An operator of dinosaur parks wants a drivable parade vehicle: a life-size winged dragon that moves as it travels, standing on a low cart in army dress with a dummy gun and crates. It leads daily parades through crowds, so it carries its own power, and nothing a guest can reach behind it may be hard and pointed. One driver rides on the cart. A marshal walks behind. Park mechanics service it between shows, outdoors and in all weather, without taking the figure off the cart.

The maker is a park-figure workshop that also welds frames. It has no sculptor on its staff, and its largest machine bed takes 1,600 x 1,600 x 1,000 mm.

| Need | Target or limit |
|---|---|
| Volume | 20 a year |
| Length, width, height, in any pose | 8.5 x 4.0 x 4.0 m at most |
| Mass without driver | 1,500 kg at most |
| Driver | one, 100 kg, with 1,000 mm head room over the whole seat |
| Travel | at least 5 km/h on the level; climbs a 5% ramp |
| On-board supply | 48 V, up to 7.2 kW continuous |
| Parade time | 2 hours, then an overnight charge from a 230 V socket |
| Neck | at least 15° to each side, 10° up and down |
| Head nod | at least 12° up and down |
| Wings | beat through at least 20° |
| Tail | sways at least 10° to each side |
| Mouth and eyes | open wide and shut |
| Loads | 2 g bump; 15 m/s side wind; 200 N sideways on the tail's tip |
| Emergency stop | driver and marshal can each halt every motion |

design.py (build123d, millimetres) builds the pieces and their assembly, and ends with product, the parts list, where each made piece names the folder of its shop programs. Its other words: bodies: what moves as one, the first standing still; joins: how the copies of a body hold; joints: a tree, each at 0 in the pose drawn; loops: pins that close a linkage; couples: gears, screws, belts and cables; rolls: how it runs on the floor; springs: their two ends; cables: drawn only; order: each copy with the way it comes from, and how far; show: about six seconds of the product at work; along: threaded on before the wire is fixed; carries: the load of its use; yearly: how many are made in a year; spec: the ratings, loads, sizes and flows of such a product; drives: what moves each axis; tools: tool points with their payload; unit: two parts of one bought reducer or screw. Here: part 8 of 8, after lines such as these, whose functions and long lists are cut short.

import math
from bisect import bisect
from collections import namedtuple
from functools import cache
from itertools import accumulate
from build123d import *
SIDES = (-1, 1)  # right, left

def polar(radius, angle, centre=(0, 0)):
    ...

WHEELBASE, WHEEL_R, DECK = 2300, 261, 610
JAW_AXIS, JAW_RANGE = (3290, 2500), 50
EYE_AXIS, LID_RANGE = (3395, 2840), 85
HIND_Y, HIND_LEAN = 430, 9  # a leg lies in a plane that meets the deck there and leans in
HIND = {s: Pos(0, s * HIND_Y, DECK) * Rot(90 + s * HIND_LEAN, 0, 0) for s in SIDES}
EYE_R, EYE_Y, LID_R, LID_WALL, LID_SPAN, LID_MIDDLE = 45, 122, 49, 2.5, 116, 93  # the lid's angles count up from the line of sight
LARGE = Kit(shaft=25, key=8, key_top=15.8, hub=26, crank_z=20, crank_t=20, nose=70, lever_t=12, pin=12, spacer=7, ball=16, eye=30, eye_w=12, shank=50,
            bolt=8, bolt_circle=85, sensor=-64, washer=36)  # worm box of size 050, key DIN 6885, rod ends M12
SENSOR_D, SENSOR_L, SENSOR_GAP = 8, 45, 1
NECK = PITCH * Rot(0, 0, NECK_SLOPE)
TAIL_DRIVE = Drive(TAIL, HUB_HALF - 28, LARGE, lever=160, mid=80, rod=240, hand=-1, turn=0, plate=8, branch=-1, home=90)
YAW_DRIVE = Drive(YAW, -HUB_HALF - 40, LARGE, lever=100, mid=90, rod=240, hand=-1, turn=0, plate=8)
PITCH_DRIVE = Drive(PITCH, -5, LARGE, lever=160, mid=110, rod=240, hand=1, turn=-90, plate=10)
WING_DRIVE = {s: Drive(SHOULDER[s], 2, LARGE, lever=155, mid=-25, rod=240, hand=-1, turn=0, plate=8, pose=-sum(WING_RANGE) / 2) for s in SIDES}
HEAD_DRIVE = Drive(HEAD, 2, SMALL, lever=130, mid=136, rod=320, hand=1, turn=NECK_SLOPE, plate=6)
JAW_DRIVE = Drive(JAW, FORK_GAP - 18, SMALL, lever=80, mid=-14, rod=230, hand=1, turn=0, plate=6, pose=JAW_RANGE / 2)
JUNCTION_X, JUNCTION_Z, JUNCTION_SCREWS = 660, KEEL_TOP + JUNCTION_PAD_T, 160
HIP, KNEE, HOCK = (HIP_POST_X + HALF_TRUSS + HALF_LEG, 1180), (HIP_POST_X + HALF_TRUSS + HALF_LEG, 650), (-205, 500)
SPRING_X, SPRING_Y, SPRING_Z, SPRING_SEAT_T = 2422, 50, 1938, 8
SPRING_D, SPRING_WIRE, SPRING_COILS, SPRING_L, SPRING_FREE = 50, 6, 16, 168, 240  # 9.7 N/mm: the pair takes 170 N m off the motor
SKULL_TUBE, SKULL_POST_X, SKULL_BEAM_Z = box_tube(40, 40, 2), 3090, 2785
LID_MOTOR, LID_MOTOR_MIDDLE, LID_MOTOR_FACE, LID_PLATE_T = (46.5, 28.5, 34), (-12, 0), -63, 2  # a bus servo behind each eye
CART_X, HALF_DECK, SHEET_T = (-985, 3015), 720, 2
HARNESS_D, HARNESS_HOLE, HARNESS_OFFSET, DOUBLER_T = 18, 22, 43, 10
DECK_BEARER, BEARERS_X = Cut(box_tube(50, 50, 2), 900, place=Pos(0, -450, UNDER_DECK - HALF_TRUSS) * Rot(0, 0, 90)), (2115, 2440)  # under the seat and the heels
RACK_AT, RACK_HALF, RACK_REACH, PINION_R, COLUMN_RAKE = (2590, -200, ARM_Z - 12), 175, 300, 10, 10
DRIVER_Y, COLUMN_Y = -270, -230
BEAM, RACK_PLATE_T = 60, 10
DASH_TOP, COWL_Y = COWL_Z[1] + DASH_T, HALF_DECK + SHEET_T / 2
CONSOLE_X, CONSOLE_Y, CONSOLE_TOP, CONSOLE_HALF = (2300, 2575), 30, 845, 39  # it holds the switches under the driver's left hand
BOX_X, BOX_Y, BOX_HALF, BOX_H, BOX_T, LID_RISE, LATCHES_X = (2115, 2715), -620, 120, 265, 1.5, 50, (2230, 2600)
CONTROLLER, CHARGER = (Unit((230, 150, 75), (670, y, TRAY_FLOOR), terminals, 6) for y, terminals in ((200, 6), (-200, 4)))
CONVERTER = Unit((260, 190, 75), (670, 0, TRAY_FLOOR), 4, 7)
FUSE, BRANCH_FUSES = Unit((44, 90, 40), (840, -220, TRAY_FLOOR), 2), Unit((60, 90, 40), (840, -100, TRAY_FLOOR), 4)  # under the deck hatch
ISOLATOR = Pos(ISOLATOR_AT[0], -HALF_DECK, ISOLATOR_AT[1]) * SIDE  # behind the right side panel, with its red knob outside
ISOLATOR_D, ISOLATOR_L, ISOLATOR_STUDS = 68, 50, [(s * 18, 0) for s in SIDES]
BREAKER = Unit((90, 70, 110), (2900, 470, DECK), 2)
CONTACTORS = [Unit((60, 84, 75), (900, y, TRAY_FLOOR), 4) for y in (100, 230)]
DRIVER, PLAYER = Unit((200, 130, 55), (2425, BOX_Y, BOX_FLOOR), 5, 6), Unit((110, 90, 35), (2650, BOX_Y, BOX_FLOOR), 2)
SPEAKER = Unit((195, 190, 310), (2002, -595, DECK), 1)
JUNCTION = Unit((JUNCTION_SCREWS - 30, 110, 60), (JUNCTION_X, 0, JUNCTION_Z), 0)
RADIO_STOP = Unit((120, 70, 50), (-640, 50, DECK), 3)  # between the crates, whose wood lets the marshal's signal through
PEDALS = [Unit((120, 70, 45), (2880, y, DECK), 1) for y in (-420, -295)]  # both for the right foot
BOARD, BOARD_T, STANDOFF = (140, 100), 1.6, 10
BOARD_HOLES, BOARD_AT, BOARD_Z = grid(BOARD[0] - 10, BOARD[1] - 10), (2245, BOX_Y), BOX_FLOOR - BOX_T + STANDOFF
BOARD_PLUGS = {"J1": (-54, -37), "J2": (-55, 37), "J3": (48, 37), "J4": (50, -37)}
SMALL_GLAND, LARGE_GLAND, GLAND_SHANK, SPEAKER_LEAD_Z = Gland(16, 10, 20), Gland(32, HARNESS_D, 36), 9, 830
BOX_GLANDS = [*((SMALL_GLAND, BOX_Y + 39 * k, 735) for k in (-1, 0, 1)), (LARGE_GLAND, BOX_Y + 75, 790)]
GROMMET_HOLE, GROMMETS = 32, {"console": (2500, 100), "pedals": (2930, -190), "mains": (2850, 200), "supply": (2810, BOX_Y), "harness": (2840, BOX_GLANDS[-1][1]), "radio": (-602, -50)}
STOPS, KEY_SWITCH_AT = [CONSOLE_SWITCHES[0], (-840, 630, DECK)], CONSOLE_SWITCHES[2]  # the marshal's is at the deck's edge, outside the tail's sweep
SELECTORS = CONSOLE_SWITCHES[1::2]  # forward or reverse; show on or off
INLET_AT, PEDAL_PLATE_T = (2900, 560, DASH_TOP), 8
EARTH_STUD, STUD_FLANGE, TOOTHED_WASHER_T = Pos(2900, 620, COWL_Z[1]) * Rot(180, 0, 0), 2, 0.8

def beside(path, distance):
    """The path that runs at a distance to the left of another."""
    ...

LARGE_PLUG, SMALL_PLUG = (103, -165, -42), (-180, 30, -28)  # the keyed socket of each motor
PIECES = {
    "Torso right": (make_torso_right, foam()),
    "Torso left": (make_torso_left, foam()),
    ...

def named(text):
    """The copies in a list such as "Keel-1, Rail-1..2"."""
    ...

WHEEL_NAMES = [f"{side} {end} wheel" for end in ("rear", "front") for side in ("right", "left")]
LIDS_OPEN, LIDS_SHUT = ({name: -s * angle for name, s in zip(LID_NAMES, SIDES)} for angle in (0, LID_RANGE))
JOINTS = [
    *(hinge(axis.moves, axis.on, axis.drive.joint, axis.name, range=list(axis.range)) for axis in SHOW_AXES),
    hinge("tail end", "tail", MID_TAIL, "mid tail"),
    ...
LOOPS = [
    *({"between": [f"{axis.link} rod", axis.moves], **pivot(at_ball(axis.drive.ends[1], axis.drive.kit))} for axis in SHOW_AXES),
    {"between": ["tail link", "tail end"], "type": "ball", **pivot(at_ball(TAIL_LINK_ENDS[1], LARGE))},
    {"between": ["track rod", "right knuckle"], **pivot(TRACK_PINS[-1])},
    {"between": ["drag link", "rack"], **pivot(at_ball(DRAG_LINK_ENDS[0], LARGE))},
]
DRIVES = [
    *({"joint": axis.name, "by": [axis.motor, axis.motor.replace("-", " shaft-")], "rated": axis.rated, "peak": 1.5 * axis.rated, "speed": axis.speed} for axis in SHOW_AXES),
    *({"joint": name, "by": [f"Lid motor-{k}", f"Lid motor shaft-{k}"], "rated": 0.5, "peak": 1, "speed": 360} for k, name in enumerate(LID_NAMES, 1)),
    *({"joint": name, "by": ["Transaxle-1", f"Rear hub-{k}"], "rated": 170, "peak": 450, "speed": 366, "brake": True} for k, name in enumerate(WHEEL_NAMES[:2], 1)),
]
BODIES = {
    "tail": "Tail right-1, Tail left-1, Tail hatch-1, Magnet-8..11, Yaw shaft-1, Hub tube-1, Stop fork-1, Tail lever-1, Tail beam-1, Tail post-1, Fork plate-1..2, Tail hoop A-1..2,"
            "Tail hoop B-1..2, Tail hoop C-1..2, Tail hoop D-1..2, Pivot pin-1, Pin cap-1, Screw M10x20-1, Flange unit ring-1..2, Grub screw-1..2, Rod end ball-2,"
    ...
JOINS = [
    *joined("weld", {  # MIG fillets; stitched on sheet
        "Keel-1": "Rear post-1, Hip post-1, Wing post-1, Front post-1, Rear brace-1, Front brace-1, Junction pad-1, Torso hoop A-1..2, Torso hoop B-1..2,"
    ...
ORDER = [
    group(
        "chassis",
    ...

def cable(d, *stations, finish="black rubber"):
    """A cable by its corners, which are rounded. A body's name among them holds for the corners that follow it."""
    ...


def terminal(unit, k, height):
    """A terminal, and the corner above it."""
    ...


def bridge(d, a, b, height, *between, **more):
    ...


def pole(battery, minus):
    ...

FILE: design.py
def board_plug(reference, height=730):
    x, y = (a + b for a, b in zip(BOARD_AT, BOARD_PLUGS[reference]))
    return [(x, y, BOARD_Z + BOARD_T + 1), (x, y, height)]


def socket(side, k):
    """A socket in the side of the junction box, and the corner in front of it."""
    return [(JUNCTION_X + 48 - 12 * k, side * y, JUNCTION_Z + 20 + 20 * (k % 2)) for y in (JUNCTION.size[1] / 2, 95 + 11 * k)]


def motor_plug(drive):
    plug, way = (LARGE_PLUG, (0, -38, 0)) if drive.kit is LARGE else (SMALL_PLUG, (-30, 0, 0))
    return [(drive.motor * Pos(plug) * shift).position for shift in (Pos(way), Location())]


def sensor_plug(drive):
    return [(drive.sensor * Pos(0, 0, -SENSOR_L - back)).position for back in (30, 8)]


def lid_plug(side, rise):
    """One of the two bus sockets in a lid motor's inner end, and the corner in front of it."""
    x, end = EYE_AXIS[0] + LID_MOTOR_FACE - LID_MOTOR[2] / 2, EYE_Y + LID_MOTOR_MIDDLE[0] - LID_MOTOR[0] / 2
    return [(x, side * y, EYE_AXIS[1] + rise) for y in (40, end)]


def up_the_leg(side):
    """From under the deck along a hind leg's post to the junction box."""
    path = beside([(HOCK[0], 45), HOCK, KNEE, (KNEE[0], 1040)], -HARNESS_OFFSET)
    path[2] = polar(12, -40, path[2])
    return [*((path[0][0], side * HIND_Y, z) for z in (530, DECK + 40)), *((HIND[side] * Pos(*point)).position for point in path[1:]),
            (path[-1][0], side * 38, JUNCTION_Z + 35), (JUNCTION_X - JUNCTION.size[0] / 2, side * 38, JUNCTION_Z + 35)]


def up_the_neck(k):
    """The k-th cable of the neck's loom, with a slack loop at the yaw and at the pitch axis. It passes the torso's slot on top of the neck beam."""
    y, z = 95 + 11 * k, 10 * k
    return [*socket(1, k), (1450, y, 1745), (1740, y, 1790), (1980, y + 60, 1790), "neck yoke", (2170, 135, 1930 + z), (2250, 135, 2130 + z),
            "neck", *((NECK * Pos(x, rise + z, -out)).position for x, rise, out in ((130, 33, 0), (240, 33, 0), (300, 33, 60)))]


def into_the_head(k):
    """On from the neck's loom and up the skull post, behind and over the jaw's crank."""
    return [*up_the_neck(k), *((NECK * Pos(x, rise + 10 * k, -out)).position for x, rise, out in ((600, 0, 90), (700, 120, 70))), "head", (3000, 55, 2560 + 10 * k),
            *((SKULL_POST_X, 65 - 10 * k, z) for z in (2580 + 10 * k, SKULL_BEAM_Z - 10))]


def from_the_cockpit(k):
    """The k-th of six leads: down through a grommet in the deck, and back inside the right rail. The first is the accelerator's."""
    (x, y), across, z = polar(7, 72 * k, GROMMETS["console" if k else "pedals"]), -286 + 8 * (k // 2), 550 - 8 * (k % 2)
    return [(x, y, 700 + 8 * k), (x, y, z), (2350 if k else 2750, across, z), (980, across, z)]


def contact(at, side, height=760):
    """A terminal of the contact block under a button, and the corner below it."""
    x, y, z = at
    return [(x, y + 10 * side, z - SHEET_T - 44), (x, y + 10 * side, height)]


def past_the_post(height=760):
    return [(BEARERS_X[1] - 30, CONSOLE_Y + 50, height)]


def to_the_radio_stop(k, height):
    """From under the deck through a grommet to the radio stop's k-th terminal."""
    through, over = polar(7, 90 + 120 * k, GROMMETS["radio"]), 690 + 10 * k
    return [(*through, height), (*through, over), *terminal(RADIO_STOP, k, over)[::-1]]


def out_of_the_box(k, height):
    """From inside the show box through its k-th gland, and down through the deck."""
    gland, y, z = BOX_GLANDS[k]
    below = GROMMETS["harness"] if gland is LARGE_GLAND else polar(6.5, 120 * k - 120, GROMMETS["supply"])
    fan = [(BOX_X[1] + 42, y, z)] * (abs(y - below[1]) > 1)
    return [(BOX_X[1] - 60, y, z), *fan, (*below, z), (*below, height)]


def to_the_show_box(k):
    """The plus or the minus core, from the motor driver over the right rail to the converter."""
    z = 11 * k
    return [*terminal(DRIVER, k, 735), *out_of_the_box(2 * k, 568 + z), (2790, -270, 568 + z), (2710, -302, 540 + z), (980, -302, 540 + z), *terminal(CONVERTER, k, 430 + z)[::-1]]


def from_the_isolator(k):
    """From one of its studs over the right rail into the tray."""
    stud, x = (ISOLATOR * Pos(*ISOLATOR_STUDS[k], -ISOLATOR_L - 14)).position, 932 + 20 * k
    return [stud, (stud.X, -580 + 20 * k, stud.Z), (1100, -580 + 20 * k, stud.Z), (x, -480, 578), (x, -240, 578), (x, -240, 440)]


RED = {"finish": "red rubber"}
CABLES = [  # They have crimped lugs or plugs, and are tied to the frame every 300; neither is drawn
    # 48 V: series links, main fuse, isolator, traction contactor, controller, return
    *(cable(10, pole(k, True), pole(k + 1, False)) for k in range(7)),
    cable(10, pole(0, False), *terminal(FUSE, 0, 545)[::-1], **RED),
    cable(10, *from_the_isolator(0), *terminal(FUSE, 1, 385)[::-1], **RED),
    cable(10, *from_the_isolator(1), (970, 30, 410), *terminal(CONTACTORS[1], 0, 410)[::-1], **RED),
    bridge(10, (CONTACTORS[1], 3), (CONTROLLER, 1), 385, **RED),
    cable(10, pole(7, True), *terminal(CONTROLLER, 0, 540)[::-1]),
    # branches: 80 A through the show contactor to the converter, 30 A from the charger, and their returns
    bridge(8, (CONTACTORS[1], 0), (BRANCH_FUSES, 1), 392, (955, 20, 392), **RED),
    bridge(8, (BRANCH_FUSES, 3), (CONTACTORS[0], 3), 385, **RED),
    bridge(8, (CONTACTORS[0], 0), (CONVERTER, 2), 373, **RED),
    bridge(8, (CONTROLLER, 0), (CONVERTER, 3), 385),
    bridge(5, (CHARGER, 0), (BRANCH_FUSES, 0), 363, **RED),
    bridge(5, (CHARGER, 1), (CONVERTER, 3), 370, (720, -60, 370)),
    # mains: three cores through the breaker and on in conduit to the charger, the chassis' earth, and the lock against driving off while plugged in
    cable(9, (*INLET_AT[:2], DASH_TOP - 45), (*INLET_AT[:2], 810), *terminal(BREAKER, 1, 810)[::-1]),
    cable(13, *terminal(BREAKER, 0, 790), *((*GROMMETS["mains"], z) for z in (790, 546)), (2700, 275, 546), (980, 275, 546), *terminal(CHARGER, 2, 500)[::-1], finish="grey plastic"),
    cable(4, (*INLET_AT[:2], DASH_TOP - 45), (*INLET_AT[:2], 870), *((EARTH_STUD * Pos(0, 0, z)).position for z in (70, 20)), finish="green rubber"),
    bridge(4, (CHARGER, 3), (CONTROLLER, 5), 425, (700, 60, 425)),
    # traction: three phases, encoder with parking brake, accelerator, direction switch
    *(cable(10, *terminal(CONTROLLER, 2 + k, 395), (185, 155 + 25 * k, 395), finish="orange rubber") for k in range(3)),
    cable(7, *terminal(CONTROLLER, 5, 450), (150, 210, 450), (150, 210, 408)),
    cable(6, *terminal(PEDALS[0], 0, 700), (2975, -300, 700), *from_the_cockpit(0), *terminal(CONTROLLER, 5, 480)[::-1]),
    cable(4, *contact(SELECTORS[0], 0), *past_the_post(), *from_the_cockpit(1), *terminal(CONTROLLER, 5, 468)[::-1]),
    # stop loop: 5 A fuse, key switch, dash button, rear button, radio stop, traction coil and the controller's key input; on through the show switch to the show coil; return
    cable(4, *contact(KEY_SWITCH_AT, 1), *from_the_cockpit(2), *terminal(BRANCH_FUSES, 2, 470)[::-1], **RED),
    cable(4, *contact(KEY_SWITCH_AT, -1, 775), (BEARERS_X[1], CONSOLE_Y - 32, 775), *contact(STOPS[0], -1, 775)[::-1], **RED),
    cable(4, *contact(STOPS[0], 1), *past_the_post(752), *from_the_cockpit(3), (-600, -230, 530), (-780, 200, 568), (-820, 420, 568), (-840, 560, 530), *contact(STOPS[1], -1, 530)[::-1], **RED),
    cable(4, *contact(STOPS[1], 1, 520), (-820, 560, 520), (-800, 420, 568), (-760, 200, 568), *to_the_radio_stop(0, 545), **RED),
    cable(4, *to_the_radio_stop(1, 520)[::-1], *terminal(CONTACTORS[1], 1, 520)[::-1], **RED),
    cable(4, *to_the_radio_stop(2, 535)[::-1], *terminal(CONTACTORS[1], 2, 535)[::-1]),
    bridge(4, (CONTACTORS[1], 1), (CONTROLLER, 5), 405, **RED),
    *(cable(4, *contact(SELECTORS[1], s), *from_the_cockpit(4 + k), *terminal(CONTACTORS[k], 1, 490)[::-1], **RED) for k, s in enumerate(SIDES)),
    bridge(4, (CONTACTORS[0], 2), (CONTACTORS[1], 2), 440, (880, 175, 440)),
    bridge(4, (CONTACTORS[0], 2), (CONTROLLER, 0), 415),
    # brake hoses
    cable(6, *terminal(PEDALS[1], 0, 748), *((*polar(7, 180, GROMMETS["pedals"]), z) for z in (748, 530)), (WHEELBASE, 0, 520), (WHEELBASE, 0, WHEEL_R + BEAM / 2)),
    cable(6, (WHEELBASE, 30, WHEEL_R + BEAM / 2), (WHEELBASE, 30, 480), (1900, 292, 480), (400, 292, 480), (0, -150, 480), (0, -150, WHEEL_R + 30)),
    # 24 V to the show box, and inside it
    cable(10, *to_the_show_box(0), **RED),
    cable(10, *to_the_show_box(1)),
    cable(5, *board_plug("J1"), *terminal(DRIVER, 2, 730)[::-1]),
    cable(5, *board_plug("J3", 715), *terminal(DRIVER, 3, 715)[::-1]),
    cable(6, *board_plug("J4", 785), *terminal(PLAYER, 0, 785)[::-1]),
    bridge(5, (DRIVER, 2), (PLAYER, 0), 705),
    cable(6, *terminal(PLAYER, 1, SPEAKER_LEAD_Z), (2560, BOX_Y, SPEAKER_LEAD_Z), (SPEAKER.at[0] + SPEAKER.size[0] / 2, BOX_Y, SPEAKER_LEAD_Z)),
    # the motors' harness goes up the left hind leg, the sensors' up the right
    cable(HARNESS_D, *terminal(DRIVER, 4, 790), *out_of_the_box(3, 545), (2730, -395, 545), (430, -395, 545), (320, -420, 568), (150, 420, 568), (0, HIND_Y, 530),
          *up_the_leg(1)),
    cable(10, *board_plug("J2", 770), (2560, BOX_Y, 770), *out_of_the_box(1, 548), (2700, -HIND_Y, 548), *up_the_leg(-1)),
    # from the junction box to each motor and its home sensor
    cable(9, *socket(-1, 3), (540, -128, 1680), (360, -150, 1680), *motor_plug(TAIL_DRIVE)),
    cable(4, *socket(1, 8), (520, 160, 1570), (213, 48, 1600), *sensor_plug(TAIL_DRIVE)[1:]),
    cable(9, *socket(1, 7), (1200, 172, 1600), (1720, 172, 1590), *motor_plug(YAW_DRIVE)),
    cable(4, *socket(-1, 0), (1680, -94, 1612), (1974, -94, 1645), *sensor_plug(YAW_DRIVE)[1:]),
    cable(9, *socket(-1, 2), (1400, -200, 1740), *motor_plug(WING_DRIVE[-1])),
    cable(4, *socket(-1, 1), (1630, -80, 1800), *sensor_plug(WING_DRIVE[-1])),
    cable(9, (JUNCTION_X + 45, 42, JUNCTION_Z + 60), (JUNCTION_X + 45, 42, 1700), (900, 200, 1740), *motor_plug(WING_DRIVE[1])),
    cable(4, (JUNCTION_X + 20, 42, JUNCTION_Z + 60), (JUNCTION_X + 20, 42, 1760), *sensor_plug(WING_DRIVE[1])),
    cable(9, *up_the_neck(5)[:5], "neck yoke", (2080, 130, 1990), (1830, 130, 2040), *motor_plug(PITCH_DRIVE)),
    cable(4, *up_the_neck(6)[:5], "neck yoke", (2110, 130, 2020), (2050, 110, 2220), *sensor_plug(PITCH_DRIVE)),
    cable(7, *up_the_neck(4)[:-1], *motor_plug(HEAD_DRIVE)),
    cable(4, *up_the_neck(3), (NECK * Pos(480, 35, -90)).position, *sensor_plug(HEAD_DRIVE)),
    cable(4, *into_the_head(0)[:-2], (3050, 20, 2640), (3060, -55, 2680), *sensor_plug(JAW_DRIVE)),
    cable(7, *into_the_head(1), (3372, 45, 2760), *motor_plug(JAW_DRIVE)),
    cable(4, *into_the_head(2), (3270, 30, 2830), *lid_plug(1, -7)),
    cable(4, "head", lid_plug(1, 7)[1], lid_plug(-1, 7)[1]),
]

product = {
    "name": "Animatronic dragon ride vehicle",
    "yearly": 20,
    "pieces": {name: entry if "bought" in entry else {"folder": make.__name__.removeprefix("make_"), **entry} for name, (make, entry) in PIECES.items()},
    "bodies": {"cart": ["Rail-1"], **{body: named(copies) for body, copies in BODIES.items()}},
    "joins": JOINS,
    "joints": JOINTS,
    "loops": LOOPS,
    "couples": [{"follows": "steering wheel", "drive": "rack", "ratio": math.degrees(1 / PINION_R), "between": ["Pinion-1", "Rack-1"], "unit": True}],
    "drives": DRIVES,
    "springs": [{"copy": f"Balance spring-{k}", "from": ["neck yoke", [SPRING_X, s * SPRING_Y, SPRING_Z]], "to": ["neck", [SPRING_X, s * SPRING_Y, SPRING_Z + SPRING_L]]}
                for k, s in enumerate(SIDES, 1)],
    "rolls": {"along": [1, 0, 0], "wheels": [[name, f"Tyre-{k}"] for k, name in enumerate(WHEEL_NAMES, 1)]},
    # Rails: 48 V from eight 6 V batteries through the main fuse (160 A) and the isolator. One contactor feeds the traction controller (110 A, 275 A peak).
    #   Branch fuses: 80 A to the show contactor and the converter, 30 A from the charger, 5 A to the stop loop.
    #   24 V, 125 A from the converter (the show takes 84 A rated, 124 A with every motor at its peak) feeds the motor driver by 25 mm2,
    #   and from its outlet (10 A fuse) sound player, lid servos and show board; 5 V, 0.5 A is made on the board.
    #   230 V, 5 A goes from the inlet through the breaker (10 A, 30 mA) and a conduit to the charger only; its earth has a welded stud of its own.
    # Traction motor (5 kW), its encoder and parking brake, accelerator, direction switch: traction controller, by three phase cables of 25 mm2 and three signal cables.
    # Tail, yaw (8 A each), pitch, two wings (18 A each), head (5 A), jaw (3 A): channels 1 to 7 of the motor driver (30 A each), which limits them
    #   to 1.5 times that; by the harness in the left hind leg (pairs of 2.5 mm2 for 18 A, else 1.5, and Hall leads) and a plugged cable each from the junction box.
    # Two lid servos (0.5 A each, absolute encoders): 24 V and the RS485 bus are passed on from the driver by four cores of that harness.
    # Seven home sensors: J2 of the show board, by the cable in the right hind leg and a plugged cable each. The board commands the driver from J3 (RS485)
    #   and the sound player from J4.
    # Key switch, both stop buttons and the radio stop's relay lie in series with the two contactor coils: any of them cuts all drives, and the parking brake falls in.
    "cables": CABLES,
    # Screws without a lock nut get thread locker
    "order": ORDER,  # For service, hatches open to the batteries, the fuses, and the drives and joints in torso and tail.
    "show": [
        {"move": {"roll": 400, "jaw": -JAW_RANGE, "neck pitch": -10, "head pitch": -12, "neck yaw": -18, "tail root": 11, "right wing": 16, "left wing": 16, **LIDS_SHUT}, "seconds": 2},
        {"move": {"roll": 900, "jaw": 0, "neck pitch": 10, "head pitch": 13, "neck yaw": 16, "tail root": -11, "right wing": -8, "left wing": -8, **LIDS_OPEN}, "seconds": 2.5},
        {"move": {"roll": 1100, "jaw": -35, "neck pitch": 0, "head pitch": 0, "neck yaw": 0, "tail root": 0, "right wing": 8, "left wing": 8, "steering": 20}, "seconds": 1.2},
        {"move": {"jaw": 0, "right wing": 0, "left wing": 0, "steering": 0}, "seconds": 0.8},
    ],
    "tools": [{"on": "Seat-1", "at": [2030, DRIVER_Y, 682], "payload_kg": 100}],  # the driver
    "carries": [{"on": ["Seat-1"], "newtons": 1000}],
    "spec": {"size": [7450, None, 3300], "grams": 1155000, "volts": 48, "watts": 7200},
}
